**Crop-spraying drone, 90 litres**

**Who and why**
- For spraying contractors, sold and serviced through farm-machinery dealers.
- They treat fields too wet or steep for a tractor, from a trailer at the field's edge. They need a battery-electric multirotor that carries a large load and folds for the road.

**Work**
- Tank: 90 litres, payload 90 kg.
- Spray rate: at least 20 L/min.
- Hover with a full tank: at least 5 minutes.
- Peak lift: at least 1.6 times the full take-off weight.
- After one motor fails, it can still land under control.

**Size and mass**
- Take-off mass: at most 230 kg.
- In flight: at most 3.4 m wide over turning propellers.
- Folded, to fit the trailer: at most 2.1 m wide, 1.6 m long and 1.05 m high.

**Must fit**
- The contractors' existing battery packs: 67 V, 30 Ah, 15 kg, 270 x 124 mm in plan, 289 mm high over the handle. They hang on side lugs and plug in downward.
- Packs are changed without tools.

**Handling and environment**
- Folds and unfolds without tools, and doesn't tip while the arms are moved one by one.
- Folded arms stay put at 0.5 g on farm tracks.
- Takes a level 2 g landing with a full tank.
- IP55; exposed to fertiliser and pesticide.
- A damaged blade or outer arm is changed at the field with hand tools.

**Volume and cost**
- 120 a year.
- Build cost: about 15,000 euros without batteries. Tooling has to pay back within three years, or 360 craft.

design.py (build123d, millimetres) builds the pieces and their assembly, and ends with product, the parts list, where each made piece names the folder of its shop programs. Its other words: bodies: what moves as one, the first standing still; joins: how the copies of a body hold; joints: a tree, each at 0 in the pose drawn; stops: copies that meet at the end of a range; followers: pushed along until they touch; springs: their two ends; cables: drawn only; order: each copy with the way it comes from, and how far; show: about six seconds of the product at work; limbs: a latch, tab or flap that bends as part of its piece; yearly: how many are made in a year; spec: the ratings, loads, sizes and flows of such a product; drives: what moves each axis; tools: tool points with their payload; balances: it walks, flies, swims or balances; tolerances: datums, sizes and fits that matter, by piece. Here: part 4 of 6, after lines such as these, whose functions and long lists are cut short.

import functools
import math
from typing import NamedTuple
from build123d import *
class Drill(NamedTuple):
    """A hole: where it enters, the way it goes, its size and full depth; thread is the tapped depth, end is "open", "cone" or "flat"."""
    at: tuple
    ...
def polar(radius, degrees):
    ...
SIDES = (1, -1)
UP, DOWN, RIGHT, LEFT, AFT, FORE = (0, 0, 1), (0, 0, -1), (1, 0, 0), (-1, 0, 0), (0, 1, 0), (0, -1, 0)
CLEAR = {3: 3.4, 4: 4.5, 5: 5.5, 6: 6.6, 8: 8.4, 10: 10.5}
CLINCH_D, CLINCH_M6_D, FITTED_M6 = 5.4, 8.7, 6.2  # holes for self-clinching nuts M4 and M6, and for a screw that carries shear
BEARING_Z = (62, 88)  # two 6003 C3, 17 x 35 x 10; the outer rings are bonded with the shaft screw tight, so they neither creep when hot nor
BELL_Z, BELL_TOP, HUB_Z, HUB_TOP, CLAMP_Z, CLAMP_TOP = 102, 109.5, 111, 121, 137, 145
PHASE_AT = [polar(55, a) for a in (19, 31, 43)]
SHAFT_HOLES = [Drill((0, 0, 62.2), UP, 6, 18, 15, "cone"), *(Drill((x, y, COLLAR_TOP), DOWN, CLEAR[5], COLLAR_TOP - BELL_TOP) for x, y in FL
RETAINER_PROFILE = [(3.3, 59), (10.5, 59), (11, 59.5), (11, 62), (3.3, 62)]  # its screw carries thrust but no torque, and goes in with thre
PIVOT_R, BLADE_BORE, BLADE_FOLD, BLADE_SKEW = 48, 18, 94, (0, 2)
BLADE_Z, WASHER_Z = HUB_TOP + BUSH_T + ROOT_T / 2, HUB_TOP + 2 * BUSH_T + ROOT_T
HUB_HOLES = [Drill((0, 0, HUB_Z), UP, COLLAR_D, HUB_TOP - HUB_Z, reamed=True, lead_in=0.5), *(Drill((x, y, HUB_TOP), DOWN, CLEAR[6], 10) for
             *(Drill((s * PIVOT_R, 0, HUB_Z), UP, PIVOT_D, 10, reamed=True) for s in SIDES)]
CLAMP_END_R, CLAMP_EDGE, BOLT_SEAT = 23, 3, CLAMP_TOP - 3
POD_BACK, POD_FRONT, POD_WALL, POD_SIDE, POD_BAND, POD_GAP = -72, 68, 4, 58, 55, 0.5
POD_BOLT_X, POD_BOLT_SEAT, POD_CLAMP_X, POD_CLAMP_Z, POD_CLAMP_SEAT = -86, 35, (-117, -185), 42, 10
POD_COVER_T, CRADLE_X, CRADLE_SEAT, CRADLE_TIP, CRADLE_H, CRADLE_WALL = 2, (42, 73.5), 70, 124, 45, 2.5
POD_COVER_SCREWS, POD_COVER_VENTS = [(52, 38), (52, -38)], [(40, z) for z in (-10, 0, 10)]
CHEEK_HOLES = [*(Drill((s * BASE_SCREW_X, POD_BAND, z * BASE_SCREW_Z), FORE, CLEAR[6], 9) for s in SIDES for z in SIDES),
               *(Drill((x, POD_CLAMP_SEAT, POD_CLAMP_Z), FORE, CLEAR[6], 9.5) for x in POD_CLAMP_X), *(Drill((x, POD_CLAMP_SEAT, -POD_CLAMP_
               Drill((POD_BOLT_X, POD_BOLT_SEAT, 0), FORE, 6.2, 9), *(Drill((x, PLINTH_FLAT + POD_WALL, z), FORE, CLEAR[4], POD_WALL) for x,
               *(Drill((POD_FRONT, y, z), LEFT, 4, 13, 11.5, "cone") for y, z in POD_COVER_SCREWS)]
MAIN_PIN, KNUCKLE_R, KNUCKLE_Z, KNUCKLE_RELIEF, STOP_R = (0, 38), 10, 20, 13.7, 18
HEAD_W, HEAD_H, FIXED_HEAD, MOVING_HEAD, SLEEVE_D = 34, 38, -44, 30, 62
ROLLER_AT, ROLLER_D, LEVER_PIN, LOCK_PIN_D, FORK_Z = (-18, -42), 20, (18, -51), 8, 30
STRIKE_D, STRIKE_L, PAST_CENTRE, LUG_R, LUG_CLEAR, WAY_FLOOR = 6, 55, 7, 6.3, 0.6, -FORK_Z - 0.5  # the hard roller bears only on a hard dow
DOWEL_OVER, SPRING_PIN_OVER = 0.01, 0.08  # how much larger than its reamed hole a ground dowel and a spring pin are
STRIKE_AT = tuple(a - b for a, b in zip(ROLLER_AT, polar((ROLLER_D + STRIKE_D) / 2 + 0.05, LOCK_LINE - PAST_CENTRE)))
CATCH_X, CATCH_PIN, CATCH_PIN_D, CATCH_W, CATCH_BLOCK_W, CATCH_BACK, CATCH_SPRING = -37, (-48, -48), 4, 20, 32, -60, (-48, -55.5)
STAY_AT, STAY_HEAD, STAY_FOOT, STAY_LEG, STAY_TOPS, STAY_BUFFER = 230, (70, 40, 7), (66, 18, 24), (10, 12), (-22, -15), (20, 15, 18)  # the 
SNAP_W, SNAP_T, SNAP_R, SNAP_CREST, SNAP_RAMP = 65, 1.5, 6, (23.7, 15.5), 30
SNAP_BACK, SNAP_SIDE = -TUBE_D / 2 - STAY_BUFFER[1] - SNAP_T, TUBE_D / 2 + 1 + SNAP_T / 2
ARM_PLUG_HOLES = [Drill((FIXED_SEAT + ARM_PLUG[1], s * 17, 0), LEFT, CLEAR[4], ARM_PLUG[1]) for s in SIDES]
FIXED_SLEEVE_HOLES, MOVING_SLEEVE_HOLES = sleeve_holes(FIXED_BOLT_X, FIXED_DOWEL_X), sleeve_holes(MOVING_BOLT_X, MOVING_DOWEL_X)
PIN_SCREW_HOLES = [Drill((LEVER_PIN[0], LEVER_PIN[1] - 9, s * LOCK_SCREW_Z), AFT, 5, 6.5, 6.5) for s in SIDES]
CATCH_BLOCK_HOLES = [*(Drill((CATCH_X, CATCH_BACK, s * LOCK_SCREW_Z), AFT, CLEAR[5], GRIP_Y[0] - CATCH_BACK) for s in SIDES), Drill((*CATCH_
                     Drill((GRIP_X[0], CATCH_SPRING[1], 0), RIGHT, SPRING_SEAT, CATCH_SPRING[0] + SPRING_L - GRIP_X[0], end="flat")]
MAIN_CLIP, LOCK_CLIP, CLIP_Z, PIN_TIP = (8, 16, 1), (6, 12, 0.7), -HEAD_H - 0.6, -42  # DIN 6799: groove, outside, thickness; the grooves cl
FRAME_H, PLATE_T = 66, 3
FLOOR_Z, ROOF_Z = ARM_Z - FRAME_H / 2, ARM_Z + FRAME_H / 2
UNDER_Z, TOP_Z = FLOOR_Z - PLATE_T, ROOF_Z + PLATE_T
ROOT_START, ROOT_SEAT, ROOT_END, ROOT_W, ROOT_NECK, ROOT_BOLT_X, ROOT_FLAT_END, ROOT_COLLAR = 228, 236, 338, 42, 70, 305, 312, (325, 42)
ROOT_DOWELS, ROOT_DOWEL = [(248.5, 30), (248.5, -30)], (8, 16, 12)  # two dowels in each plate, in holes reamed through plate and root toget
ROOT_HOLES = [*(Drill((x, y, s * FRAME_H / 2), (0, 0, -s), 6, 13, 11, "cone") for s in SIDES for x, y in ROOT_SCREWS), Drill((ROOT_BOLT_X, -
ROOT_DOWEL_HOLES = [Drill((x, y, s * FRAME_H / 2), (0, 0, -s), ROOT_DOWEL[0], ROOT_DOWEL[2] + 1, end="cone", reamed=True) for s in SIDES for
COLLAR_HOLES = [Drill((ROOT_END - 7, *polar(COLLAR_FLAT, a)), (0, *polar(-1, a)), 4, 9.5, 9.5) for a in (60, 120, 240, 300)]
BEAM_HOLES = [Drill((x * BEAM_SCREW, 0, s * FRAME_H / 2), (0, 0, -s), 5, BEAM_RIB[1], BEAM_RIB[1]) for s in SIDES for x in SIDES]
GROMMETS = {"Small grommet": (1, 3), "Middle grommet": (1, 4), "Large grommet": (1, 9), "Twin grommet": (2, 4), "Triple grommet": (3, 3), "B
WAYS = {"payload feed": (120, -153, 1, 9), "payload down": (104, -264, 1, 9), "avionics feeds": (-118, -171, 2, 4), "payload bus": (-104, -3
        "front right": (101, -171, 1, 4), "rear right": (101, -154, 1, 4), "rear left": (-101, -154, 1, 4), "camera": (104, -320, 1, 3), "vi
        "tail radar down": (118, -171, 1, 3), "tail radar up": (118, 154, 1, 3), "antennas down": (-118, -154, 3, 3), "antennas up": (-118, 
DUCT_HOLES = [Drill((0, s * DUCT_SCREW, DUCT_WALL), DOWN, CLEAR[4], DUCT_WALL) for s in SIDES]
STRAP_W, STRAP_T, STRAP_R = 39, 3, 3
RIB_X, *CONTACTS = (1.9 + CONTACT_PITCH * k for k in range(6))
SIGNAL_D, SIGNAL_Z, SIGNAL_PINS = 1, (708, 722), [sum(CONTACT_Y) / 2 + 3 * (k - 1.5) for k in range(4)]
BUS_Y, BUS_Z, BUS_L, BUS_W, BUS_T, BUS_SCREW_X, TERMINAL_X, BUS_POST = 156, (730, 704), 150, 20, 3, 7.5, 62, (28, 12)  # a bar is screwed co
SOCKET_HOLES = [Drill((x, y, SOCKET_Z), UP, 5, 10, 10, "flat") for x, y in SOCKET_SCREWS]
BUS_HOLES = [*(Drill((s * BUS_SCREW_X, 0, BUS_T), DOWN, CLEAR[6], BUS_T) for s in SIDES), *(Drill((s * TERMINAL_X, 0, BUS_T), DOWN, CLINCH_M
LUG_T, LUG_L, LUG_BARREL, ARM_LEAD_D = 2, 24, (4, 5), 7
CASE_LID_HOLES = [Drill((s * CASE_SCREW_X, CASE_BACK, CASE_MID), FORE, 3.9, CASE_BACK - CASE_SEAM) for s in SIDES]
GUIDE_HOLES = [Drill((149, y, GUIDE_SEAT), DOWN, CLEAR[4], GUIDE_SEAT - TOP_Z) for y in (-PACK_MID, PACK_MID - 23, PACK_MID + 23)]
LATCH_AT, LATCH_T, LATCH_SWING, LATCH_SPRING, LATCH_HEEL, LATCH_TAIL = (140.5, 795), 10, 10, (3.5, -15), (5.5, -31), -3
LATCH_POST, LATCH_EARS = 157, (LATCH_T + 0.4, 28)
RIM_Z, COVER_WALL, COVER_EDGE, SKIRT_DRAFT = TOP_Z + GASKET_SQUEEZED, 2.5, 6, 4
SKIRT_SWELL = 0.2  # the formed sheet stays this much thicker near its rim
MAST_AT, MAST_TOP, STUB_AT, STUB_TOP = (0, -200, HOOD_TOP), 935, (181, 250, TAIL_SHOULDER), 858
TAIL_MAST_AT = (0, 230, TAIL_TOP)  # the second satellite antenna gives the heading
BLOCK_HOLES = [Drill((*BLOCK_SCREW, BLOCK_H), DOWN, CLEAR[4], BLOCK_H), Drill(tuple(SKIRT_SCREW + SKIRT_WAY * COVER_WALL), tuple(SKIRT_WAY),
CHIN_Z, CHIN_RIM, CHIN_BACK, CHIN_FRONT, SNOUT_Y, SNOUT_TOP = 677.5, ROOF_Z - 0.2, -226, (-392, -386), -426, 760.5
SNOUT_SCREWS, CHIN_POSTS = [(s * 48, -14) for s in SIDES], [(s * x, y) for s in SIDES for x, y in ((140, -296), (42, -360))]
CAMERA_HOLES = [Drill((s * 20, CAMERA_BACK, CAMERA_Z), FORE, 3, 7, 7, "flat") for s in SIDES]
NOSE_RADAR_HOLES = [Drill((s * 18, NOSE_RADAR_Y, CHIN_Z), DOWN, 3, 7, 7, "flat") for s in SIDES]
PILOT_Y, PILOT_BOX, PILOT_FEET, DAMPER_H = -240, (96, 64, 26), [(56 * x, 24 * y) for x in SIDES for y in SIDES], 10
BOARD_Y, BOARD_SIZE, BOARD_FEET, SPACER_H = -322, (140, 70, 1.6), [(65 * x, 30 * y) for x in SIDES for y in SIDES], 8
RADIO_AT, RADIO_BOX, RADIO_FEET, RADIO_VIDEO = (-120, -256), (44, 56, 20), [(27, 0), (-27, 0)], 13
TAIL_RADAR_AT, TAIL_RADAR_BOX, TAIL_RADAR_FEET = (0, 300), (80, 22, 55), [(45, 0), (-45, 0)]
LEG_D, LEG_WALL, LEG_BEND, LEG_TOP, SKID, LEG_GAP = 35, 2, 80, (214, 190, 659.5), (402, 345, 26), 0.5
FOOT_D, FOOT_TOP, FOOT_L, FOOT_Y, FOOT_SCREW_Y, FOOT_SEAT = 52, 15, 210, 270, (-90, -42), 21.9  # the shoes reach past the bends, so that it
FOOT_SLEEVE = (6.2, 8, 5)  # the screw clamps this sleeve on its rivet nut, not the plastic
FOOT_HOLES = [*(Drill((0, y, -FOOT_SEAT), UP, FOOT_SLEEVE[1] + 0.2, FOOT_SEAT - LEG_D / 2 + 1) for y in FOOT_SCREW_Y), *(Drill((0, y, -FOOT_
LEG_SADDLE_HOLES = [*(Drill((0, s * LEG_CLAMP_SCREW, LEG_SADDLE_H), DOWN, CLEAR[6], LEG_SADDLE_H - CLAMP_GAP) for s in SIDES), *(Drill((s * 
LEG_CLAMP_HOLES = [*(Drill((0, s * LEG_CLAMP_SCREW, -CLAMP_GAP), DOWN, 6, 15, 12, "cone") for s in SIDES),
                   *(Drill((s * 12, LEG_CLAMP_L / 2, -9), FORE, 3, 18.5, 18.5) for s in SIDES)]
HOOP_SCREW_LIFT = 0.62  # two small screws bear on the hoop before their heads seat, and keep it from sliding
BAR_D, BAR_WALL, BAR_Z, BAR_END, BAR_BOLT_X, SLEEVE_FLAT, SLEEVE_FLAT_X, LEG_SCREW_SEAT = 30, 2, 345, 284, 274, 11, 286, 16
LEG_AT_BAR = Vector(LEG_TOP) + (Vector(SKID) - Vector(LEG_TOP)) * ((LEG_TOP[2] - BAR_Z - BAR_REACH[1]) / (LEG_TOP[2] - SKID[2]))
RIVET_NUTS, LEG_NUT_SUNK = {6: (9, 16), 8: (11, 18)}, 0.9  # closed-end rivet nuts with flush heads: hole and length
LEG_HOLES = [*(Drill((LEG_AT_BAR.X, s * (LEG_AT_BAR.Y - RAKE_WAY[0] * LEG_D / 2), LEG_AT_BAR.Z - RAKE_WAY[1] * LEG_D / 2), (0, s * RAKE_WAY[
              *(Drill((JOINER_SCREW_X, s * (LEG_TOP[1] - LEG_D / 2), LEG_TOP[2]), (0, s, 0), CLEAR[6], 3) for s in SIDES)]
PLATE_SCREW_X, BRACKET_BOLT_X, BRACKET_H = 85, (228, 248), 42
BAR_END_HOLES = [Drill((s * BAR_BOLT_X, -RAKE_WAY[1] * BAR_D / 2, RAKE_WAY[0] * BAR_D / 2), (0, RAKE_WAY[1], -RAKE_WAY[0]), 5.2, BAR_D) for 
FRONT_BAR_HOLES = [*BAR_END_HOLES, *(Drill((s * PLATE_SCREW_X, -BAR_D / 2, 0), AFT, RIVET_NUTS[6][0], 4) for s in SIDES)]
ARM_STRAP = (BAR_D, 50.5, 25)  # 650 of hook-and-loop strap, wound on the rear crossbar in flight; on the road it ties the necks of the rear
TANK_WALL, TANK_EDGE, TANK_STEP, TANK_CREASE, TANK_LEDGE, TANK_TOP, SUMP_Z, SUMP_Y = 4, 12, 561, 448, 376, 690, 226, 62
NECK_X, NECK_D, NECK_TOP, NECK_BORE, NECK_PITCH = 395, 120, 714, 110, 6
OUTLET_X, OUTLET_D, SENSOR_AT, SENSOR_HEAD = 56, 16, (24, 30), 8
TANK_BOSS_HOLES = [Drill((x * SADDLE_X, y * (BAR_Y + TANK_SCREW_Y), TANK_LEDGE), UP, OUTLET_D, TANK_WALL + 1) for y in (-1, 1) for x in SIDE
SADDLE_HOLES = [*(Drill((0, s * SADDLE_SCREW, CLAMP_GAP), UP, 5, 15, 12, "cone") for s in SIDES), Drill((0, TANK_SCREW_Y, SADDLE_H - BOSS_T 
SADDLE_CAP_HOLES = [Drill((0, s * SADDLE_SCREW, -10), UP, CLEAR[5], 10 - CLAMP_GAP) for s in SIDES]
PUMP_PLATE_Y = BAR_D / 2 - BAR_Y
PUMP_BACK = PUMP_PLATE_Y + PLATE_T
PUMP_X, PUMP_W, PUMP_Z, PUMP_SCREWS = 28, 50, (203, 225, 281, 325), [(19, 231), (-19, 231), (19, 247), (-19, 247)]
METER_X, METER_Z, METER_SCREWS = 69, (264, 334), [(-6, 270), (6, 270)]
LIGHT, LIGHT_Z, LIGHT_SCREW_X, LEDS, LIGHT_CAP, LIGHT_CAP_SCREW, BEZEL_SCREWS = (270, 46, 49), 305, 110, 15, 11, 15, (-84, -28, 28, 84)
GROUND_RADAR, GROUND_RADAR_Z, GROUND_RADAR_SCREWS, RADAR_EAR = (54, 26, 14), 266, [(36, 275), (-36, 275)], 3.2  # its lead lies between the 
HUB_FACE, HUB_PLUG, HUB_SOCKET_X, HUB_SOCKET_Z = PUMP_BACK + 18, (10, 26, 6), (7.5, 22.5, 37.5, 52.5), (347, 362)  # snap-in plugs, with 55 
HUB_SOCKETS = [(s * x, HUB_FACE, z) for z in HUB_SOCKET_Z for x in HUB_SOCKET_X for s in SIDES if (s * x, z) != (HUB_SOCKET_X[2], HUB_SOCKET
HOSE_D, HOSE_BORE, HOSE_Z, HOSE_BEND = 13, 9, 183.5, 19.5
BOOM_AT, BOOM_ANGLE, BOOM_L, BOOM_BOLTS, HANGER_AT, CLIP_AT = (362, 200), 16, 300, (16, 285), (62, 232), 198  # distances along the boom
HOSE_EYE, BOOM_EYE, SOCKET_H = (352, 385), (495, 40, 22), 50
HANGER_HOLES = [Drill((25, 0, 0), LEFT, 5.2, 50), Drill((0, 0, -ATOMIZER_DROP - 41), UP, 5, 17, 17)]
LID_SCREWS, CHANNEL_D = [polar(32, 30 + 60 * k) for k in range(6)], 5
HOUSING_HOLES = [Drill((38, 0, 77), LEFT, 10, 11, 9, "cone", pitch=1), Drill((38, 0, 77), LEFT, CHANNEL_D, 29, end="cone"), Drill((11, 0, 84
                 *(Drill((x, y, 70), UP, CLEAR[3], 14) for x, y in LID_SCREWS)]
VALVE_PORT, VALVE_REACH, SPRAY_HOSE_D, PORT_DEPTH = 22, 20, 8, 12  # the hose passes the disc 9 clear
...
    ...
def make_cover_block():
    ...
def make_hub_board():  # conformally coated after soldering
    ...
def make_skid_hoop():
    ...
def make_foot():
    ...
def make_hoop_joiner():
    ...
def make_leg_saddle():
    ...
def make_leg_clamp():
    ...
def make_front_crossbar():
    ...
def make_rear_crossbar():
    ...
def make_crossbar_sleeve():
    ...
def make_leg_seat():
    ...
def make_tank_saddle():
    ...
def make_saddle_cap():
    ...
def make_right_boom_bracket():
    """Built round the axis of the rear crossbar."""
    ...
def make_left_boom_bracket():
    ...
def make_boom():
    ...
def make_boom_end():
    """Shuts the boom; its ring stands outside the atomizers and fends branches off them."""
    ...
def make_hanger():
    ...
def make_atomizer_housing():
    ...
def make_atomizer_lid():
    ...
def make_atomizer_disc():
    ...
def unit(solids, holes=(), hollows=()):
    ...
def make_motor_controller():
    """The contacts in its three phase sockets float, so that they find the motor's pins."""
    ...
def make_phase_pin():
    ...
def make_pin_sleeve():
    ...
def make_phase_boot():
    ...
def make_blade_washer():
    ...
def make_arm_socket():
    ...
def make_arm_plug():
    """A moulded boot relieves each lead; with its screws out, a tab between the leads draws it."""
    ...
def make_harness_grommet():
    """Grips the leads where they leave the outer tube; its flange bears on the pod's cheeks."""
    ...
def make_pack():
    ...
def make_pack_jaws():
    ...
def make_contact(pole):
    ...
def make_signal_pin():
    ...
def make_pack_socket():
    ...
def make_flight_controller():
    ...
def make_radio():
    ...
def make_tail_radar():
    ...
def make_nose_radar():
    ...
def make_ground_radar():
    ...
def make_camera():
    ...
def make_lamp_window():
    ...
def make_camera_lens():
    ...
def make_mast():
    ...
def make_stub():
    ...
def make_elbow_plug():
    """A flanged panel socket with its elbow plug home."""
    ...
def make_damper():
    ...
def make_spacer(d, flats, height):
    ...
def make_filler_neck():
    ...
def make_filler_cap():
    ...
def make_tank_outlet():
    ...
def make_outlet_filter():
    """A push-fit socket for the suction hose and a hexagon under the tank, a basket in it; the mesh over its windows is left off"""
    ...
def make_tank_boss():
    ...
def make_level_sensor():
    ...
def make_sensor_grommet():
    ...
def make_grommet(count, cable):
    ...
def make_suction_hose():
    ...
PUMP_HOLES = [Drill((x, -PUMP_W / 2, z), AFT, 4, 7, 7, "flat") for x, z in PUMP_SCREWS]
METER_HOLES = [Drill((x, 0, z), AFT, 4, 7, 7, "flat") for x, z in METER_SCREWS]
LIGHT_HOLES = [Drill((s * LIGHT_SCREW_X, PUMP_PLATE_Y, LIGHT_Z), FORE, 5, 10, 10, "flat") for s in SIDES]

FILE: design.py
def make_pump():
    inlet, head, motor, top = PUMP_Z
    half = PUMP_W / 2
    return unit([block((-half, -half, head), (half, half, motor), 4), boss((0, 0, motor), UP, 46, top - motor), boss((0, 0, head), DOWN, 54, 3), boss((0, 0, head), DOWN, 46, 14),
                 boss((0, 0, inlet), UP, 22, 9), boss((0, 0, inlet), UP, 28, 4), boss((0, half, 250), AFT, 12, 10)],
                PUMP_HOLES, [boss((0, 0, inlet), UP, HOSE_D, 12), boss((0, 0, inlet), UP, HOSE_BORE, 38), boss((0, 0, 241), UP, 40, 20), boss((0, 0, 261), UP, 8.1, 26),
                             boss((0, 0, 287), UP, 30, 32), boss((0, 0, 250), AFT, 6, 36)])


def make_pump_rotor():
    """A flexible impeller; the cam that bends its vanes is left off"""
    vanes = [block((0, -1.5, 243), (19.5, 1.5, 259)).rotate(Axis.Z, 60 * k) for k in range(6)]
    return unit([boss((0, 0, 243), UP, 16, 16), *vanes, boss((0, 0, 259), UP, 8, 29), boss((0, 0, 287.1), UP, 29, 31.8)])


def make_flow_meter():
    return unit([block((-13, 0, METER_Z[0]), (13, 40, METER_Z[1]), 4, Axis.Y), boss((0, 40, 292), AFT, 12, 8), boss((-17, 26, 325), RIGHT, 12, 34)], METER_HOLES)


def make_payload_hub():
    ears = block((-PLATE_SCREW_X - 8, PUMP_BACK, BAR_Z - 8), (PLATE_SCREW_X + 8, PUMP_BACK + 4, BAR_Z + 8), 4, Axis.Y)
    return unit([block((-70, PUMP_BACK, 337), (70, HUB_FACE, 373), 4, Axis.Y), ears], [Drill((s * PLATE_SCREW_X, PUMP_BACK, BAR_Z), AFT, CLEAR[6], 4) for s in SIDES],
                [boss(at, FORE, HUB_PLUG[0] - 2, HUB_PLUG[2]) for at in HUB_SOCKETS])


def make_hub_plug():
    d, length, spigot = HUB_PLUG
    return turned([(0, -spigot), (d / 2 - 1, -spigot), (d / 2 - 1, 0), (d / 2, 0), (d / 2, 0.6 * length), (3, length), (0, length)])


def make_light_bar():
    w, d, h = LIGHT
    front = PUMP_PLATE_Y - d
    heads = [boss((s * (w - LIGHT_CAP) / 2, front - 2, LIGHT_Z + t * LIGHT_CAP_SCREW), FORE, 5, 1.2) for s in SIDES for t in SIDES]
    heads += [boss((x, front + 2, LIGHT_Z + z), FORE, 3.5, 3) for x in BEZEL_SCREWS for z in (15, -17.2)]
    ends = [block((s * (w / 2 - LIGHT_CAP), front - 2, LIGHT_Z - h / 2 - 1), (s * w / 2, PUMP_PLATE_Y, LIGHT_Z + h / 2), 5, Axis.X) for s in SIDES]
    return unit([block((5 - w / 2, front, LIGHT_Z - h / 2 + 2), (w / 2 - 5, PUMP_PLATE_Y, LIGHT_Z + h / 2 - 1), 6, Axis.X), *ends, *heads], LIGHT_HOLES,
                [block((-122, front, LIGHT_Z - 15), (122, front + 6, LIGHT_Z + 12))])


def make_light_lens():
    front = PUMP_PLATE_Y - LIGHT[1]
    cups = [Solid.make_cone(6, 2, 4, Plane(origin=(16 * (k - (LEDS - 1) / 2), front, LIGHT_Z - 1.5 + s * 6.6), z_dir=AFT)) for k in range(LEDS) for s in SIDES]
    return unit([block((-122, front, LIGHT_Z - 15), (122, front + 6, LIGHT_Z + 12))], hollows=cups)


def make_lead_clip():
    return unit([boss((0, -5, 0), AFT, 35, 10), *(block((s * 4, -5, 15), (s * 7, 5, 37)) for s in SIDES)], hollows=[boss((0, -6, 0), AFT, BAR_D, 12)])


def make_atomizer_motor():
    return unit([boss((0, 0, -20), UP, 43.9, 90), boss((0, 0, -20), DOWN, 12, 6)], hollows=[boss((0, 0, 30), UP, 30, 32), boss((0, 0, 62), UP, 5.1, 8)])


def make_atomizer_shaft():
    return unit([boss((0, 0, 30.1), UP, 29, 31.8), boss((0, 0, 61), UP, 5, 49)], hollows=[block((2, -3, DISC_HOLES[0].at[2] - 2), (3, 3, DISC_HOLES[0].at[2] + 2))])


def make_shaft_seal():
    return turned([(2.9, 92), (4.4, 92), (4.58, 92.4), (4.58, 94), (2.8, 94), (2.4, 93.5)])


def make_spray_valve():
    """Along z from its seat, screwed in with sealant; the hose comes in and goes on at the two push-fit ports."""
    port = (0, -VALVE_REACH, VALVE_PORT)
    return unit([boss((0, 0, 0), DOWN, 10, 7), boss((0, 0, 0), UP, 18, 4), boss((0, 0, 4), UP, 28, 30), boss(port, AFT, 13, 2 * VALVE_REACH)],
                hollows=[boss((0, 0, -7), UP, CHANNEL_D, VALVE_PORT + 7), boss(port, AFT, 6, 2 * VALVE_REACH), *(boss((0, s * VALVE_REACH, VALVE_PORT), (0, -s, 0), SPRAY_HOSE_D, PORT_DEPTH) for s in SIDES)])


def make_blanking_plug():
    return turned([(0, -PORT_DEPTH), (SPRAY_HOSE_D / 2, -PORT_DEPTH), (SPRAY_HOSE_D / 2, 0), (5, 0), (5, 3), (0, 3)])


def make_cable_lug():
    """Takes the leads of both controllers of an arm; the barrels point along +x."""
    return unit([slab(belt([(0, 0, 7), (12, 0, 7)]), 0, LUG_T), *(boss((10, y, LUG_BARREL[1]), RIGHT, 9, LUG_L - 10) for y in (LUG_BARREL[0], -LUG_BARREL[0]))], hollows=[boss((0, 0, 0), UP, 6.4, LUG_T)])


# ---- Standard parts ----
def hexagon(flats, low, high):
    return slab(Face(Wire.make_polygon([polar(flats / math.sqrt(3), 60 * k) for k in range(6)])), low, high)


@functools.cache
def make_screw(standard, d, length):
    tip = min(0.12 * d, 0.6)
    if standard == "ISO4762":
        r = {3: 2.75, 4: 3.5, 5: 4.25, 6: 5, 8: 6.5, 10: 8}[d]
        head, key = [(r, 0), (r, 0.9 * d), (0.9 * r, d)], {3: 2.5, 4: 3, 5: 4, 6: 5, 8: 6, 10: 8}[d]
    else:
        r, high = 0.95 * d if d < 6 else 5.25, 0.55 * d
        head, key = [(r, 0), (r, 0.15 * high), (0.9 * r, 0.4 * high), (0.42 * r, high)], {3: 2, 4: 2.5, 5: 3, 6: 4}.get(d, 2.5)
    top = head[-1][1]
    with BuildPart() as screw:
        turn([(0, -length), (d / 2 - tip, -length), (d / 2, tip - length), (d / 2, 0), *head, (0, top)])
        cut(hexagon(key, 0.45 * top, top))
    return screw.part


@functools.cache
def make_nut(d, flats, height, collar=0):
    return unit([hexagon(flats, 0, height), boss((0, 0, 0), UP, 0.94 * flats, height + collar)], hollows=[boss((0, 0, 0), UP, d, height + collar)])


@functools.cache
def make_ring(bore, outside, width):
    return turned([(bore / 2, 0), (outside / 2, 0), (outside / 2, width), (bore / 2, width)])


def make_set_screw(d, length):
    tip = 0.12 * d
    return unit([turned([(0, -length), (d / 2 - tip, -length), (d / 2, tip - length), (d / 2, 0), (0, 0)])], hollows=[hexagon(d / 2, -0.39 * length, 0)])


def make_tapping_screw(d, length):
    head, high, top, point = {3.5: (3.3, 2.9, 2.25, 2.8), 4.2: (4, 3.5, 2.6, 3.4)}[d]
    return turned([(0, -length), (0.1 * d, -length), (d / 2, point - length), (d / 2, 0), (head, 0), (head, 0.57 * high), (top, high), (0, high)])


def make_dowel(d, length):
    end = 0.1 * d
    return turned([(0, 0), (d / 2 - end, 0), (d / 2, end), (d / 2, length - end), (d / 2 - end, length), (0, length)])


def make_e_clip(groove, outside, thickness):
    return unit([boss((0, 0, 0), UP, outside, thickness)], hollows=[boss((0, 0, 0), UP, groove, thickness), block((0, -0.425 * groove, 0), (outside, 0.425 * groove, thickness))])


def make_clinch_nut(d):
    hole, outside, height = {4: (CLINCH_D, 7.9, 2), 6: (CLINCH_M6_D, 11, 4)}[d]
    return turned([(d / 2, -0.9), (hole / 2, -0.9), (hole / 2, 0), (outside / 2, 0), (outside / 2, height), (d / 2, height)])


def make_rivet_nut(d):
    return unit([boss((0, 0, 0), DOWN, *RIVET_NUTS[d])], hollows=[boss((0, 0, 0), DOWN, d, RIVET_NUTS[d][1] - 1.5)])


def make_o_ring():
    with BuildPart() as ring:
        Torus(16.75, 0.75)
    return ring.part


# ---- Where every copy stands ----
def behind(holes, length):
    """Where the nuts stand on bolts that enter at the holes."""
    return [place * Pos(0, 0, -length) * FLIP for place in screws(holes)]


def bolts(parents, holes, lift=0):
    return each(parents, *screws(holes, lift))


def nuts(parents, holes, grip):
    return each(parents, *behind(holes, grip))


def turned_round(holes, grip):
    """The same holes, entered from their far side."""
    return [hole._replace(at=tuple(Vector(hole.at) + Vector(hole.along) * grip), along=tuple(-Vector(hole.along))) for hole in holes]


def from_above(points, z):
    return [Pos(x, y, z) for x, y in points]


def upright(at, z=0):
    """A loose pin stands head up in every hinge, so that its clip only backs its weight."""
    return [hinge * Pos(*at) * way * Pos(0, 0, z) for hinge, way in zip(HINGES, HINGE_WAYS)]


def clip_z(clip):
    return CLIP_Z - clip[2] - 0.025


HOOPS, NECKS, ON_PLATE = [HERE, ABOUT], [Pos(s * NECK_X, 0, 0) for s in SIDES], Pos(0, PUMP_BACK, 0) * Rot(90, 0, 0)
POD_FACE = Plane(origin=(POD_FRONT, 0, 0), x_dir=AFT, z_dir=RIGHT).location
VALVE_SEAT = Plane(origin=HOUSING_HOLES[0].at, x_dir=AFT, z_dir=RIGHT).location
LUGS = each(BUS_BARS, *(Rot(0, 0, a) * Pos(TERMINAL_X, 0, BUS_T) for a in (0, 180)))
BRACKET_BOLTS = [Drill((s * x, 0, BRACKET_H / 2), DOWN, 5, BRACKET_H) for s in SIDES for x in BRACKET_BOLT_X]
BOOM_BOLT_HOLES = [Drill((25, y, 0), LEFT, 5, 50) for y in HANGER_AT]
SOCKET_BOLT = [Drill((0, BOOM_BOLTS[0], 27), DOWN, 5, SOCKET_H)]
END_BOLT = [Drill((18, BOOM_BOLTS[1], 0), LEFT, 5, 36)]
OUTWARD = [BOOMS[0], BOOMS[1] * Rot(0, 180, 0)]  # +x away from the craft
PLATE_FACE = [moved(hole, ON_PLATE) for hole in PUMP_PLATE_HOLES]
PLACES = {
    "Motor base": MOTORS, **dict.fromkeys(("Phase pin", "Pin sleeve", "Phase boot"), each(MOTORS, *(Pos(*at) for at in PHASE_AT))), "Stator": MOTORS, "Bearing cover": MOTORS,
    "Flange screw": bolts(ROTORS, SHAFT_HOLES[1:]), "Bearing outer ring": each(MOTORS, *(Pos(0, 0, z) for z in BEARING_Z)),
    "Bearing inner ring": each(MOTORS, *(Pos(0, 0, z) for z in BEARING_Z)), "Bearing spacer": ROTORS, "Magnet ring": ROTORS, "Bell": ROTORS, "Cooling cover": each(ROTORS, Pos(0, 0, BELL_TOP)), "Motor shaft": ROTORS,
    "Retaining ring": ROTORS, "Shaft screw": each(ROTORS, seat((0, 0, RETAINER_PROFILE[0][1]), UP)), "Hub": ROTORS, "Hub screw": bolts(ROTORS, HUB_HOLES[1:5]), "Blade clamp": ROTORS,
    **{name: each(ROTORS, *(Pos(s * PIVOT_R, 0, z) for s in SIDES)) for name, z in (("Blade pin", 0), ("Blade washer", WASHER_Z), ("Blade bolt", BOLT_SEAT))},
    "Blade bush": each(ROTORS, *(Pos(s * PIVOT_R, 0, z) * way for s in SIDES for z, way in ((HUB_TOP, HERE), (WASHER_Z, FLIP)))),
    **{f"{level} {name} {layer}": [PIVOTS[2 * j + b] for j in range(8) if (j % 2, HANDS[j]) == (under, hand) for b in (0, 1)]
       for under, level in enumerate(("Upper", "Lower")) for hand, name in ((1, "CCW"), (-1, "CW")) for layer in ("blade", "core")},
    "Pod cheek": MOTORS, "Motor controller": MOTORS, "Controller screw": bolts(MOTORS, CHEEK_HOLES[9:11]), "Base screw": bolts(MOTORS, CHEEK_HOLES[:4]), "Clamp screw": bolts(MOTORS, CHEEK_HOLES[4:6]),
    "Pod bolt": bolts(PODS, CHEEK_HOLES[8:9]), "Pod nut": nuts(PODS, CHEEK_HOLES[8:9], 2 * POD_BOLT_SEAT), "Pod cover": each(PODS, POD_FACE),
    "Arm cradle": each(PODS, POD_FACE * Pos(0, 0, CRADLE_X[1] - POD_FRONT)),
    "Pod cover screw": each(PODS, *(POD_FACE * Pos(s * y, z, lift) for s, lift in ((1, CRADLE_X[1] - POD_FRONT), (-1, POD_COVER_T)) for y, z in POD_COVER_SCREWS)),
    "Arm root": ARMS, "Root bolt": bolts(ARMS, ROOT_HOLES[-1:]), "Root nut": nuts(ARMS, ROOT_HOLES[-1:], ROOT_NECK), "Inner tube": HINGES, "Fixed base": HINGES, "Moving base": HINGES, "Outer tube": HINGES,
    "Collar screw": bolts(ARMS, COLLAR_HOLES), "Root dowel": bolts(ARMS, ROOT_DOWEL_HOLES, -ROOT_DOWEL[2]), "Arm socket": HINGES, "Arm plug": HINGES, "Strike": each(HINGES, Pos(*STRIKE_AT, -STRIKE_L / 2)),
    "Plug screw": bolts(HINGES, ARM_PLUG_HOLES), "Harness grommet": each(HARNESSES, Pos(POD_BACK, 0, 0)),
    "Arm stay": HINGES[:2], "Stay bolt": bolts(HINGES[:2], FIXED_SLEEVE_HOLES[:1]), "Stay clip": STAYS, "Stay buffer": each(STAYS, Pos(0, 0, SNAP_BACK + SNAP_T)),
    "Stay nut": nuts(STAYS, [Drill((0, 0, SNAP_BACK), DOWN, CLEAR[6], STAY_HEAD[2])], STAY_HEAD[2]),
    "Inner sleeve bolt": bolts(HINGES[2:], FIXED_SLEEVE_HOLES[:1]), "Inner sleeve nut": [*nuts(HINGES[:2], FIXED_SLEEVE_HOLES[:1], SLEEVE_D + STAY_FOOT[1]), *nuts(HINGES[2:], FIXED_SLEEVE_HOLES[:1], SLEEVE_D)],
    "Inner dowel screw": bolts(HINGES, FIXED_SLEEVE_HOLES[1:]),
    "Outer sleeve bolt": bolts(HINGES, MOVING_SLEEVE_HOLES[:1]), "Outer sleeve nut": nuts(HINGES, MOVING_SLEEVE_HOLES[:1], SLEEVE_D), "Outer dowel screw": bolts(HINGES, MOVING_SLEEVE_HOLES[1:]),
    "Main pin": upright(MAIN_PIN), "E-clip": upright(MAIN_PIN, clip_z(MAIN_CLIP)), "Hinge bush": each(HINGES, Pos(*MAIN_PIN)), "Lever pin": each(HINGES, Pos(*LEVER_PIN)),
    "Lever clip": each(HINGES, Pos(*LEVER_PIN, clip_z(LOCK_CLIP))), "Roller clip": upright(ROLLER_AT, clip_z(LOCK_CLIP)),
    "Pin screw": bolts(HINGES, PIN_SCREW_HOLES, 3.08), "Lock lever": HINGES, "Lock roller": each(HINGES, Pos(*ROLLER_AT)), "Roller pin": upright(ROLLER_AT),
    "Lock catch": HINGES, "Catch block": HINGES, "Catch screw": bolts(HINGES, CATCH_BLOCK_HOLES[:2]), "Catch pin": each(HINGES, Pos(*CATCH_PIN, -CATCH_BLOCK_W / 2)), "Catch spring": each(HINGES, Pos(*CATCH_SPRING) * Rot(0, 90, 0)),

    "Bottom plate": [Pos(0, 0, UNDER_Z)], "Top plate": [Pos(0, 0, ROOF_Z)], "Beam": BEAMS, "Top root screw": bolts(ARMS, ROOT_HOLES[:4], PLATE_T), "Bottom root screw": bolts(ARMS, ROOT_HOLES[4:8], PLATE_T),
    "Top beam screw": bolts(BEAMS, BEAM_HOLES[:2], PLATE_T), "Bottom beam screw": bolts(BEAMS, BEAM_HOLES[2:], PLATE_T), "Wiring duct": DUCTS, "Duct screw": bolts(DUCTS, DUCT_HOLES),
    "Top clinch nut": [place * FLIP for place in from_above(TOP_CLINCHES, ROOF_Z)], "Post clinch nut": from_above(CHIN_POSTS, TOP_Z), "Duct clinch nut": [place * FLIP for place in from_above(DUCT_CLINCHES, UNDER_Z)],
    **{name: from_above([way[:2] for way in WAYS.values() if way[2:] == size] or LEG_CLAMP_SCREWS, ROOF_Z) for name, size in GROMMETS.items()},
    "Pack strap": [HERE], "Pack socket": ENDS, "Plus contact": ENDS, "Minus contact": ENDS, "Socket screw": bolts(ENDS, SOCKET_HOLES, STRAP_T + PLATE_T), "Bus bar": BUS_BARS, "Bus screw": bolts(BUS_BARS, BUS_HOLES[:2]),
    "Cable lug": LUGS, "Terminal screw": each(LUGS, Pos(0, 0, LUG_T)), "Terminal nut": each(LUGS, Pos(0, 0, -BUS_T) * FLIP), "Bus case": ENDS, "Bus lid": ENDS, "Case screw": bolts(ENDS, CASE_LID_HOLES),
    "Signal pin": each(ENDS, *(Pos(0, y) for y in SIGNAL_PINS)), "Pack jaws": each(ENDS, *(Pos(s * CONTACTS[2], 0) for s in SIDES)),
    "Battery pack": ENDS, "Pack guide": ENDS, "Guide screw": bolts(ENDS, GUIDE_HOLES), "Pack latch": LATCHES, "Latch pin": each(LATCHES, Pos(0, 0, (LATCH_T - LATCH_EARS[1]) / 2)),
    "Latch spring": each(LATCHES, Pos(*LATCH_SPRING, LATCH_T / 2) * Rot(0, 90, 0)),
    "Hood": [HERE], "Hood bulkhead": [HERE], "Tail cover": [HERE], "Hood gasket": [Pos(0, 0, TOP_Z)], "Tail gasket": [Pos(0, 0, TOP_Z)], "Cover block": COVER_BLOCKS, "Block screw": bolts(COVER_BLOCKS, BLOCK_HOLES[:1]),
    "Cover screw": screws(SKIRT_HOLES, SKIRT_SWELL), "Mast": [Pos(MAST_AT), Pos(TAIL_MAST_AT)], "Mast nut": behind([HOOD_HOLES[-1], TAIL_HOLES[-3]], COVER_WALL),
    "Radio antenna": each(STUBS, Pos(0, 0, SKIRT_SWELL / 2)), "Antenna nut": behind(TAIL_HOLES[-2:], COVER_WALL),
    "Chin": [HERE], "Chin post": [place * FLIP for place in from_above(CHIN_POSTS, ROOF_Z)], "Chin screw": [place * FLIP for place in from_above(CHIN_POSTS, CHIN_Z)], "Snout": [HERE],
    "Snout screw": behind(SNOUT_HOLES, COVER_WALL), "Camera": [HERE], "Lamp window": [HERE], "Camera lens": [HERE], "Camera screw": screws(CAMERA_HOLES, 2.5),
    "Elbow plug": PLUGS, "Plug nut": each(PLUGS, Pos(0, 0, -COVER_WALL) * FLIP),
    "Nose radar": [HERE], "Nose radar screw": screws(NOSE_RADAR_HOLES, COVER_WALL), "Damper": DAMPERS, "Flight controller": [Pos(0, PILOT_Y, TOP_Z + DAMPER_H)],
    "Damper screw": each(DAMPERS, Pos(0, 0, DAMPER_H + 3)), "Board spacer": SPACERS, "Hub board": [Pos(0, BOARD_Y, TOP_Z + SPACER_H)], "Board screw": each(SPACERS, Pos(0, 0, SPACER_H + BOARD_SIZE[2])),
    "Radio": [Pos(*RADIO_AT, TOP_Z)], "Tail radar": [Pos(*TAIL_RADAR_AT, TOP_Z)], "Unit screw": each(UNIT_FEET, Pos(0, 0, 3)),
    "Skid hoop": HOOPS, "Foot": each(HOOPS, *FEET), "Foot screw": bolts(each(HOOPS, *FEET), FOOT_HOLES[:2]), "Foot sleeve": bolts(each(HOOPS, *FEET), FOOT_HOLES[:2], -FOOT_SLEEVE[2]),
    "Leg rivet nut": bolts(HOOPS, LEG_HOLES[:2], -LEG_NUT_SUNK), "Foot rivet nut": bolts(HOOPS, SKID_HOLES, FOOT_SEAT - FOOT_SLEEVE[2] - LEG_D / 2), "Hoop joiner": JOINERS,
    "Joiner screw": bolts(HOOPS, LEG_HOLES[2:]), "Leg saddle": LEG_CLAMPS, "Leg clamp": LEG_CLAMPS, "Leg clamp screw": bolts(LEG_CLAMPS, LEG_SADDLE_HOLES[:2], PLATE_T),
    "Hoop screw": bolts(LEG_CLAMPS, LEG_CLAMP_HOLES[2:], HOOP_SCREW_LIFT), "Leg seat": LEG_SEATS,
    "Front crossbar": BARS[:1], "Rear crossbar": BARS[1:], "Arm strap": each(BARS[1:], Pos(-ARM_STRAP[2] / 2, 0, 0) * Rot(0, 90, 0)), "Bar rivet nut": bolts(BARS[:1], FRONT_BAR_HOLES[2:]), "Crossbar sleeve": BAR_SLEEVES,
    "Leg screw": each(BAR_SLEEVES, seat((LEG_AT_BAR.X, -LEG_SCREW_SEAT, 0), AFT)), "Bar bolt": bolts(BARS, BAR_END_HOLES, 3), "Bar nut": nuts(BARS, BAR_END_HOLES, BAR_D + 3),
    "Tank saddle": SADDLES, "Saddle cap": SADDLES, "Saddle screw": bolts(SADDLES, SADDLE_CAP_HOLES), "Tank screw": bolts(SADDLES, SADDLE_HOLES[2:]),
    "Tank": [HERE], "Tank boss": screws(TANK_BOSS_HOLES), "Filler neck": NECKS, "Filler cap": NECKS, **dict.fromkeys(("Tank outlet", "Outlet filter"), [Pos(s * OUTLET_X, 0, SUMP_Z) for s in SIDES]),
    "Sensor grommet": [Pos(*SENSOR_AT, SUMP_Z)], "Level sensor": [Pos(*SENSOR_AT, SUMP_Z)], "Suction hose": HOSES, "Pump plate": [ON_PLATE], "Plate screw": screws(turned_round(PLATE_FACE[:2], PLATE_T), 4), "Payload hub": [HERE],
    "Hub plug": [seat(at, FORE) for at in HUB_SOCKETS],
    "Pump": PUMPS, "Pump rotor": PUMPS, "Flow meter": METERS, "Pump screw": screws(PLATE_FACE[4:12]), "Meter screw": screws(PLATE_FACE[12:16]), "Light bar": [HERE], "Light lens": [HERE],
    "Light screw": screws(LIGHT_HOLES, PLATE_T), "Ground radar": [HERE], "Ground radar screw": screws(PLATE_FACE[16:18], RADAR_EAR),
    "Right boom bracket": BARS[1:], "Left boom bracket": BARS[1:], "Bracket bolt": bolts(BARS[1:], BRACKET_BOLTS), "Bracket nut": nuts(BARS[1:], BRACKET_BOLTS, BRACKET_H), "Boom": BOOMS,
    "Boom bolt": bolts(BOOMS, SOCKET_BOLT), "Boom nut": nuts(BOOMS, SOCKET_BOLT, SOCKET_H), "Hanger bolt": bolts(OUTWARD, BOOM_BOLT_HOLES), "Hanger nut": nuts(OUTWARD, BOOM_BOLT_HOLES, 50),
    "Boom end": OUTWARD, "End bolt": bolts(OUTWARD, END_BOLT), "End nut": nuts(OUTWARD, END_BOLT, 36),
    "Lead clip": each(BOOMS, Pos(0, CLIP_AT, 0)), "Hanger": HANGERS, "Hanger screw": bolts(HANGERS, HANGER_HOLES[1:]), "Atomizer housing": ATOMIZERS, "Atomizer motor": ATOMIZERS,
    "Atomizer shaft": ATOMIZERS, "Motor set screw": bolts(ATOMIZERS, HOUSING_HOLES[3:4], -0.05), "Shaft seal": ATOMIZERS, "O-ring": each(ATOMIZERS, Pos(0, 0, 84.575)), "Atomizer lid": ATOMIZERS,
    "Lid screw": bolts(ATOMIZERS, HOUSING_HOLES[4:]), "Atomizer disc": ATOMIZERS, "Disc set screw": bolts(ATOMIZERS, DISC_HOLES), "Spray valve": each(ATOMIZERS, VALVE_SEAT),
    "Blanking plug": each(ATOMIZERS[1::2], VALVE_SEAT * seat((0, VALVE_REACH, VALVE_PORT), FORE)),
}


def placed(name, piece):
    return [place * piece for place in PLACES[name]]


if __name__ == "__main__":
    assembly = Compound(children=[
        *placed("Motor base", make_motor_base()),  # Motor base
        *placed("Phase pin", make_phase_pin()),  # Phase pin
        *placed("Pin sleeve", make_pin_sleeve()),  # Pin sleeve
        *placed("Phase boot", make_phase_boot()),  # Phase boot
        *placed("Stator", make_stator()),  # Stator
        *placed("Bearing cover", make_bearing_cover()),  # Bearing cover
        *placed("Bearing outer ring", make_ring(22.8, 35, 10)),  # Bearing outer ring
        *placed("Bearing inner ring", make_ring(17, 22.8, 10)),  # Bearing inner ring
        *placed("Bearing spacer", make_bearing_spacer()),  # Bearing spacer
        *placed("Magnet ring", make_magnet_ring()),  # Magnet ring
        *placed("Bell", make_bell()),  # Bell
        *placed("Cooling cover", make_cooling_cover()),  # Cooling cover
        *placed("Motor shaft", make_motor_shaft()),  # Motor shaft
        *placed("Flange screw", make_screw("ISO4762", 5, 12)),  # Flange screw
        *placed("Retaining ring", make_retaining_ring()),  # Retaining ring
        *placed("Shaft screw", make_screw("ISO7380", 6, 16)),  # Shaft screw
        *placed("Hub", make_hub()),  # Hub
        *placed("Hub screw", make_screw("ISO4762", 6, 20)),  # Hub screw
        *placed("Blade clamp", make_blade_clamp()),  # Blade clamp
        *placed("Blade pin", make_blade_pin()),  # Blade pin
        *placed("Blade washer", make_blade_washer()),  # Blade washer
        *placed("Blade bolt", make_screw("ISO4762", 10, 20)),  # Blade bolt
        *placed("Blade bush", make_blade_bush()),  # Blade bush
        *placed("Upper CCW blade", make_upper_ccw_blade()),  # Upper CCW blade
        *placed("Upper CW blade", make_upper_cw_blade()),  # Upper CW blade
        *placed("Lower CCW blade", make_lower_ccw_blade()),  # Lower CCW blade
        *placed("Lower CW blade", make_lower_cw_blade()),  # Lower CW blade
        *placed("Upper CCW core", make_upper_ccw_core()),  # Upper CCW core
        *placed("Upper CW core", make_upper_cw_core()),  # Upper CW core
        *placed("Lower CCW core", make_lower_ccw_core()),  # Lower CCW core
        *placed("Lower CW core", make_lower_cw_core()),  # Lower CW core
        *placed("Pod cheek", make_pod_cheek()),  # Pod cheek
        *placed("Motor controller", make_motor_controller()),  # Motor controller
        *placed("Controller screw", make_screw("ISO7380", 4, 10)),  # Controller screw
        *placed("Base screw", make_screw("ISO7380", 6, 20)),  # Base screw
        *placed("Clamp screw", make_screw("ISO4762", 6, 20)),  # Clamp screw
        *placed("Pod bolt", make_screw("ISO4762", 6, 80)),  # Pod bolt
        *placed("Pod nut", make_nut(6, 10, 5.2, 1.8)),  # Pod nut
        *placed("Pod cover", make_pod_cover()),  # Pod cover
        *placed("Arm cradle", make_arm_cradle()),  # Arm cradle
        *placed("Pod cover screw", make_screw("ISO7380", 4, 12)),  # Pod cover screw
        *placed("Arm root", make_arm_root()),  # Arm root
        *placed("Root bolt", make_screw("ISO4762", 6, 80)),  # Root bolt
        *placed("Root nut", make_nut(6, 10, 5.2, 1.8)),  # Root nut
        *placed("Collar screw", make_screw("ISO7380", 4, 12)),  # Collar screw
        *placed("Root dowel", make_dowel(*ROOT_DOWEL[:2])),  # Root dowel
        *placed("Inner tube", make_inner_tube()),  # Inner tube
        *placed("Fixed base", make_fixed_base()),  # Fixed base
        *placed("Strike", make_dowel(STRIKE_D + DOWEL_OVER, STRIKE_L)),  # Strike
        *placed("Arm socket", make_arm_socket()),  # Arm socket
        *placed("Arm plug", make_arm_plug()),  # Arm plug
        *placed("Plug screw", make_screw("ISO4762", 4, 25)),  # Plug screw
        *placed("Harness grommet", make_harness_grommet()),  # Harness grommet
        *placed("Arm stay", make_arm_stay()),  # Arm stay
        *placed("Stay clip", make_stay_clip()),  # Stay clip
        *placed("Stay buffer", make_stay_buffer()),  # Stay buffer
        *placed("Stay nut", make_nut(6, 10, 5.2, 1.8)),  # Stay nut
        *placed("Stay bolt", make_screw("ISO4762", 6, 90)),  # Stay bolt
        *placed("Moving base", make_moving_base()),  # Moving base
        *placed("Outer tube", make_outer_tube()),  # Outer tube
        *placed("Inner sleeve bolt", make_screw("ISO4762", 6, 70)),  # Inner sleeve bolt
        *placed("Inner sleeve nut", make_nut(6, 10, 5.2, 1.8)),  # Inner sleeve nut
        *placed("Inner dowel screw", make_screw("ISO7380", 3, 6)),  # Inner dowel screw
        *placed("Outer sleeve bolt", make_screw("ISO4762", 6, 70)),  # Outer sleeve bolt
        *placed("Outer sleeve nut", make_nut(6, 10, 5.2, 1.8)),  # Outer sleeve nut
        *placed("Outer dowel screw", make_screw("ISO7380", 3, 6)),  # Outer dowel screw
        *placed("Main pin", make_main_pin()),  # Main pin
        *placed("E-clip", make_e_clip(*MAIN_CLIP)),  # E-clip
        *placed("Hinge bush", make_hinge_bush()),  # Hinge bush
        *placed("Lever pin", make_lever_pin()),  # Lever pin
        *placed("Lever clip", make_e_clip(*LOCK_CLIP)),  # Lever clip
        *placed("Pin screw", make_screw("ISO7380", 5, 8)),  # Pin screw
        *placed("Lock lever", make_lock_lever()),  # Lock lever
        *placed("Lock roller", make_lock_roller()),  # Lock roller
        *placed("Roller pin", make_roller_pin()),  # Roller pin
        *placed("Roller clip", make_e_clip(*LOCK_CLIP)),  # Roller clip
        *placed("Lock catch", make_lock_catch()),  # Lock catch
        *placed("Catch block", make_catch_block()),  # Catch block
        *placed("Catch pin", make_dowel(CATCH_PIN_D, CATCH_BLOCK_W)),  # Catch pin
        *placed("Catch spring", make_catch_spring()),  # Catch spring
        *placed("Catch screw", make_screw("ISO7380", 5, 20)),  # Catch screw
        *placed("Bottom plate", make_bottom_plate()),  # Bottom plate
        *placed("Top plate", make_top_plate()),  # Top plate
        *placed("Top clinch nut", make_clinch_nut(4)),  # Top clinch nut
        *placed("Post clinch nut", make_clinch_nut(4)),  # Post clinch nut
        *placed("Duct clinch nut", make_clinch_nut(4)),  # Duct clinch nut
        *placed("Small grommet", make_grommet(*GROMMETS["Small grommet"])),  # Small grommet
        *placed("Middle grommet", make_grommet(*GROMMETS["Middle grommet"])),  # Middle grommet
        *placed("Large grommet", make_grommet(*GROMMETS["Large grommet"])),  # Large grommet
        *placed("Twin grommet", make_grommet(*GROMMETS["Twin grommet"])),  # Twin grommet
        *placed("Triple grommet", make_grommet(*GROMMETS["Triple grommet"])),  # Triple grommet
        *placed("Blind grommet", make_grommet(*GROMMETS["Blind grommet"])),  # Blind grommet
        *placed("Beam", make_beam()),  # Beam
        *placed("Top root screw", make_screw("ISO7380", 6, 12)),  # Top root screw
        *placed("Bottom root screw", make_screw("ISO7380", 6, 12)),  # Bottom root screw
        *placed("Top beam screw", make_screw("ISO7380", 5, 12)),  # Top beam screw
        *placed("Bottom beam screw", make_screw("ISO7380", 5, 12)),  # Bottom beam screw
        *placed("Wiring duct", make_wiring_duct()),  # Wiring duct
        *placed("Duct screw", make_screw("ISO7380", 4, 8)),  # Duct screw
        *placed("Pack strap", make_pack_strap()),  # Pack strap
        *placed("Pack socket", make_pack_socket()),  # Pack socket
        *placed("Plus contact", make_contact(0)),  # Plus contact
        *placed("Minus contact", make_contact(1)),  # Minus contact
        *placed("Signal pin", make_signal_pin()),  # Signal pin
        *placed("Socket screw", make_screw("ISO7380", 5, 14)),  # Socket screw
        *placed("Bus bar", make_bus_bar()),  # Bus bar
        *placed("Bus screw", make_screw("ISO7380", 6, 12)),  # Bus screw
        *placed("Cable lug", make_cable_lug()),  # Cable lug
        *placed("Terminal screw", make_screw("ISO7380", 6, 10)),  # Terminal screw
        *placed("Terminal nut", make_clinch_nut(6)),  # Terminal nut
        *placed("Bus case", make_bus_case()),  # Bus case
        *placed("Bus lid", make_bus_lid()),  # Bus lid
        *placed("Case screw", make_tapping_screw(3.5, 19)),  # Case screw
        *placed("Battery pack", make_pack()),  # Battery pack
        *placed("Pack jaws", make_pack_jaws()),  # Pack jaws
        *placed("Pack guide", make_pack_guide()),  # Pack guide
        *placed("Guide screw", make_screw("ISO7380", 4, 10)),  # Guide screw
        *placed("Pack latch", make_pack_latch()),  # Pack latch
        *placed("Latch pin", make_ring(2.4, CATCH_PIN_D + SPRING_PIN_OVER, LATCH_EARS[1])),  # Latch pin
        *placed("Latch spring", make_catch_spring()),  # Latch spring
        *placed("Hood", make_hood()),  # Hood
        *placed("Hood bulkhead", make_hood_bulkhead()),  # Hood bulkhead
        *placed("Tail cover", make_tail_cover()),  # Tail cover
        *placed("Hood gasket", make_hood_gasket()),  # Hood gasket
        *placed("Tail gasket", make_tail_gasket()),  # Tail gasket
        *placed("Cover block", make_cover_block()),  # Cover block
        *placed("Block screw", make_screw("ISO7380", 4, 20)),  # Block screw
        *placed("Cover screw", make_screw("ISO7380", 4, 10)),  # Cover screw
        *placed("Mast", make_mast()),  # Mast
        *placed("Mast nut", make_nut(12, 18, 6)),  # Mast nut
        *placed("Radio antenna", make_stub()),  # Radio antenna
        *placed("Antenna nut", make_nut(8, 13, 4)),  # Antenna nut
        *placed("Chin", make_chin()),  # Chin
        *placed("Chin post", make_spacer(4, 7, ROOF_Z - CHIN_Z - COVER_WALL)),  # Chin post
        *placed("Chin screw", make_screw("ISO7380", 4, 10)),  # Chin screw
        *placed("Snout", make_snout()),  # Snout
        *placed("Snout screw", make_tapping_screw(4.2, 13)),  # Snout screw
        *placed("Camera", make_camera()),  # Camera
        *placed("Lamp window", make_lamp_window()),  # Lamp window
        *placed("Camera lens", make_camera_lens()),  # Camera lens
        *placed("Camera screw", make_screw("ISO7380", 3, 8)),  # Camera screw
        *placed("Elbow plug", make_elbow_plug()),  # Elbow plug
        *placed("Plug nut", make_nut(16, 24, 8)),  # Plug nut
        *placed("Nose radar", make_nose_radar()),  # Nose radar
        *placed("Nose radar screw", make_screw("ISO7380", 3, 8)),  # Nose radar screw
        *placed("Damper", make_damper()),  # Damper
        *placed("Flight controller", make_flight_controller()),  # Flight controller
        *placed("Damper screw", make_screw("ISO7380", 4, 8)),  # Damper screw
        *placed("Board spacer", make_spacer(3, 5.5, SPACER_H)),  # Board spacer
        *placed("Hub board", make_hub_board()),  # Hub board
        *placed("Board screw", make_screw("ISO7380", 3, 6)),  # Board screw
        *placed("Radio", make_radio()),  # Radio
        *placed("Tail radar", make_tail_radar()),  # Tail radar
        *placed("Unit screw", make_screw("ISO7380", 4, 8)),  # Unit screw
        *placed("Skid hoop", make_skid_hoop()),  # Skid hoop
        *placed("Foot", make_foot()),  # Foot
        *placed("Foot sleeve", make_ring(*FOOT_SLEEVE)),  # Foot sleeve
        *placed("Foot screw", make_screw("ISO7380", 6, 16)),  # Foot screw
        *placed("Leg rivet nut", make_rivet_nut(8)),  # Leg rivet nut
        *placed("Foot rivet nut", make_rivet_nut(6)),  # Foot rivet nut
        *placed("Hoop joiner", make_hoop_joiner()),  # Hoop joiner
        *placed("Joiner screw", make_screw("ISO7380", 6, 16)),  # Joiner screw
        *placed("Leg saddle", make_leg_saddle()),  # Leg saddle
        *placed("Leg clamp", make_leg_clamp()),  # Leg clamp
        *placed("Leg clamp screw", make_screw("ISO4762", 6, 35)),  # Leg clamp screw
        *placed("Hoop screw", make_screw("ISO7380", 3, 16)),  # Hoop screw
        *placed("Front crossbar", make_front_crossbar()),  # Front crossbar
        *placed("Rear crossbar", make_rear_crossbar()),  # Rear crossbar
        *placed("Arm strap", make_ring(*ARM_STRAP)),  # Arm strap
        *placed("Bar rivet nut", make_rivet_nut(6)),  # Bar rivet nut
        *placed("Crossbar sleeve", make_crossbar_sleeve()),  # Crossbar sleeve
        *placed("Leg seat", make_leg_seat()),  # Leg seat
        *placed("Leg screw", make_screw("ISO4762", 8, 45)),  # Leg screw
        *placed("Bar bolt", make_screw("ISO4762", 5, 45)),  # Bar bolt
        *placed("Bar nut", make_nut(5, 8, 4.7, 1.5)),  # Bar nut
        *placed("Tank saddle", make_tank_saddle()),  # Tank saddle
        *placed("Saddle cap", make_saddle_cap()),  # Saddle cap
        *placed("Saddle screw", make_screw("ISO4762", 5, 20)),  # Saddle screw
        *placed("Tank screw", make_screw("ISO4762", 6, 20)),  # Tank screw
        *placed("Tank", make_tank()),  # Tank
        *placed("Tank boss", make_tank_boss()),  # Tank boss
        *placed("Filler neck", make_filler_neck()),  # Filler neck
        *placed("Filler cap", make_filler_cap()),  # Filler cap
        *placed("Tank outlet", make_tank_outlet()),  # Tank outlet
        *placed("Outlet filter", make_outlet_filter()),  # Outlet filter
        *placed("Sensor grommet", make_sensor_grommet()),  # Sensor grommet
        *placed("Level sensor", make_level_sensor()),  # Level sensor
        *placed("Suction hose", make_suction_hose()),  # Suction hose
        *placed("Pump plate", make_pump_plate()),  # Pump plate
        *placed("Plate screw", make_screw("ISO7380", 6, 20)),  # Plate screw
        *placed("Payload hub", make_payload_hub()),  # Payload hub
        *placed("Hub plug", make_hub_plug()),  # Hub plug
        *placed("Pump", make_pump()),  # Pump
        *placed("Pump rotor", make_pump_rotor()),  # Pump rotor
        *placed("Flow meter", make_flow_meter()),  # Flow meter
        *placed("Pump screw", make_screw("ISO7380", 4, 8)),  # Pump screw
        *placed("Meter screw", make_screw("ISO7380", 4, 8)),  # Meter screw
        *placed("Light bar", make_light_bar()),  # Light bar
        *placed("Light lens", make_light_lens()),  # Light lens
        *placed("Light screw", make_screw("ISO7380", 5, 10)),  # Light screw
        *placed("Ground radar", make_ground_radar()),  # Ground radar
        *placed("Ground radar screw", make_screw("ISO7380", 3, 6)),  # Ground radar screw
        *placed("Right boom bracket", make_right_boom_bracket()),  # Right boom bracket
        *placed("Left boom bracket", make_left_boom_bracket()),  # Left boom bracket
        *placed("Bracket bolt", make_screw("ISO4762", 5, 50)),  # Bracket bolt
        *placed("Bracket nut", make_nut(5, 8, 4.7, 1.5)),  # Bracket nut
        *placed("Boom", make_boom()),  # Boom

        *placed("Boom bolt", make_screw("ISO4762", 5, 60)),  # Boom bolt
        *placed("Boom nut", make_nut(5, 8, 4.7, 1.5)),  # Boom nut
        *placed("Hanger bolt", make_screw("ISO4762", 5, 60)),  # Hanger bolt
        *placed("Hanger nut", make_nut(5, 8, 4.7, 1.5)),  # Hanger nut
        *placed("Boom end", make_boom_end()),  # Boom end
        *placed("End bolt", make_screw("ISO4762", 5, 45)),  # End bolt
        *placed("End nut", make_nut(5, 8, 4.7, 1.5)),  # End nut
        *placed("Lead clip", make_lead_clip()),  # Lead clip
        *placed("Hanger", make_hanger()),  # Hanger
        *placed("Hanger screw", make_set_screw(5, 16)),  # Hanger screw
        *placed("Atomizer housing", make_atomizer_housing()),  # Atomizer housing
        *placed("Atomizer motor", make_atomizer_motor()),  # Atomizer motor
        *placed("Atomizer shaft", make_atomizer_shaft()),  # Atomizer shaft
        *placed("Motor set screw", make_set_screw(4, 5)),  # Motor set screw
        *placed("Shaft seal", make_shaft_seal()),  # Shaft seal
        *placed("O-ring", make_o_ring()),  # O-ring
        *placed("Atomizer lid", make_atomizer_lid()),  # Atomizer lid
        *placed("Lid screw", make_screw("ISO4762", 3, 20)),  # Lid screw
        *placed("Atomizer disc", make_atomizer_disc()),  # Atomizer disc
        *placed("Disc set screw", make_set_screw(3, 6)),  # Disc set screw
        *placed("Spray valve", make_spray_valve()),  # Spray valve
        *placed("Blanking plug", make_blanking_plug()),  # Blanking plug
    ])


# ---- Pieces ----
BLACK, DARK, RED, POWDER = "#1c1c1e anodised", "#3a3b3e anodised", "#b3141c anodised", "#1c1c1e paint"
BRIGHT, PLASTIC, GREY = "aluminium", "#202022 plastic", "#b4b5b7 plastic"
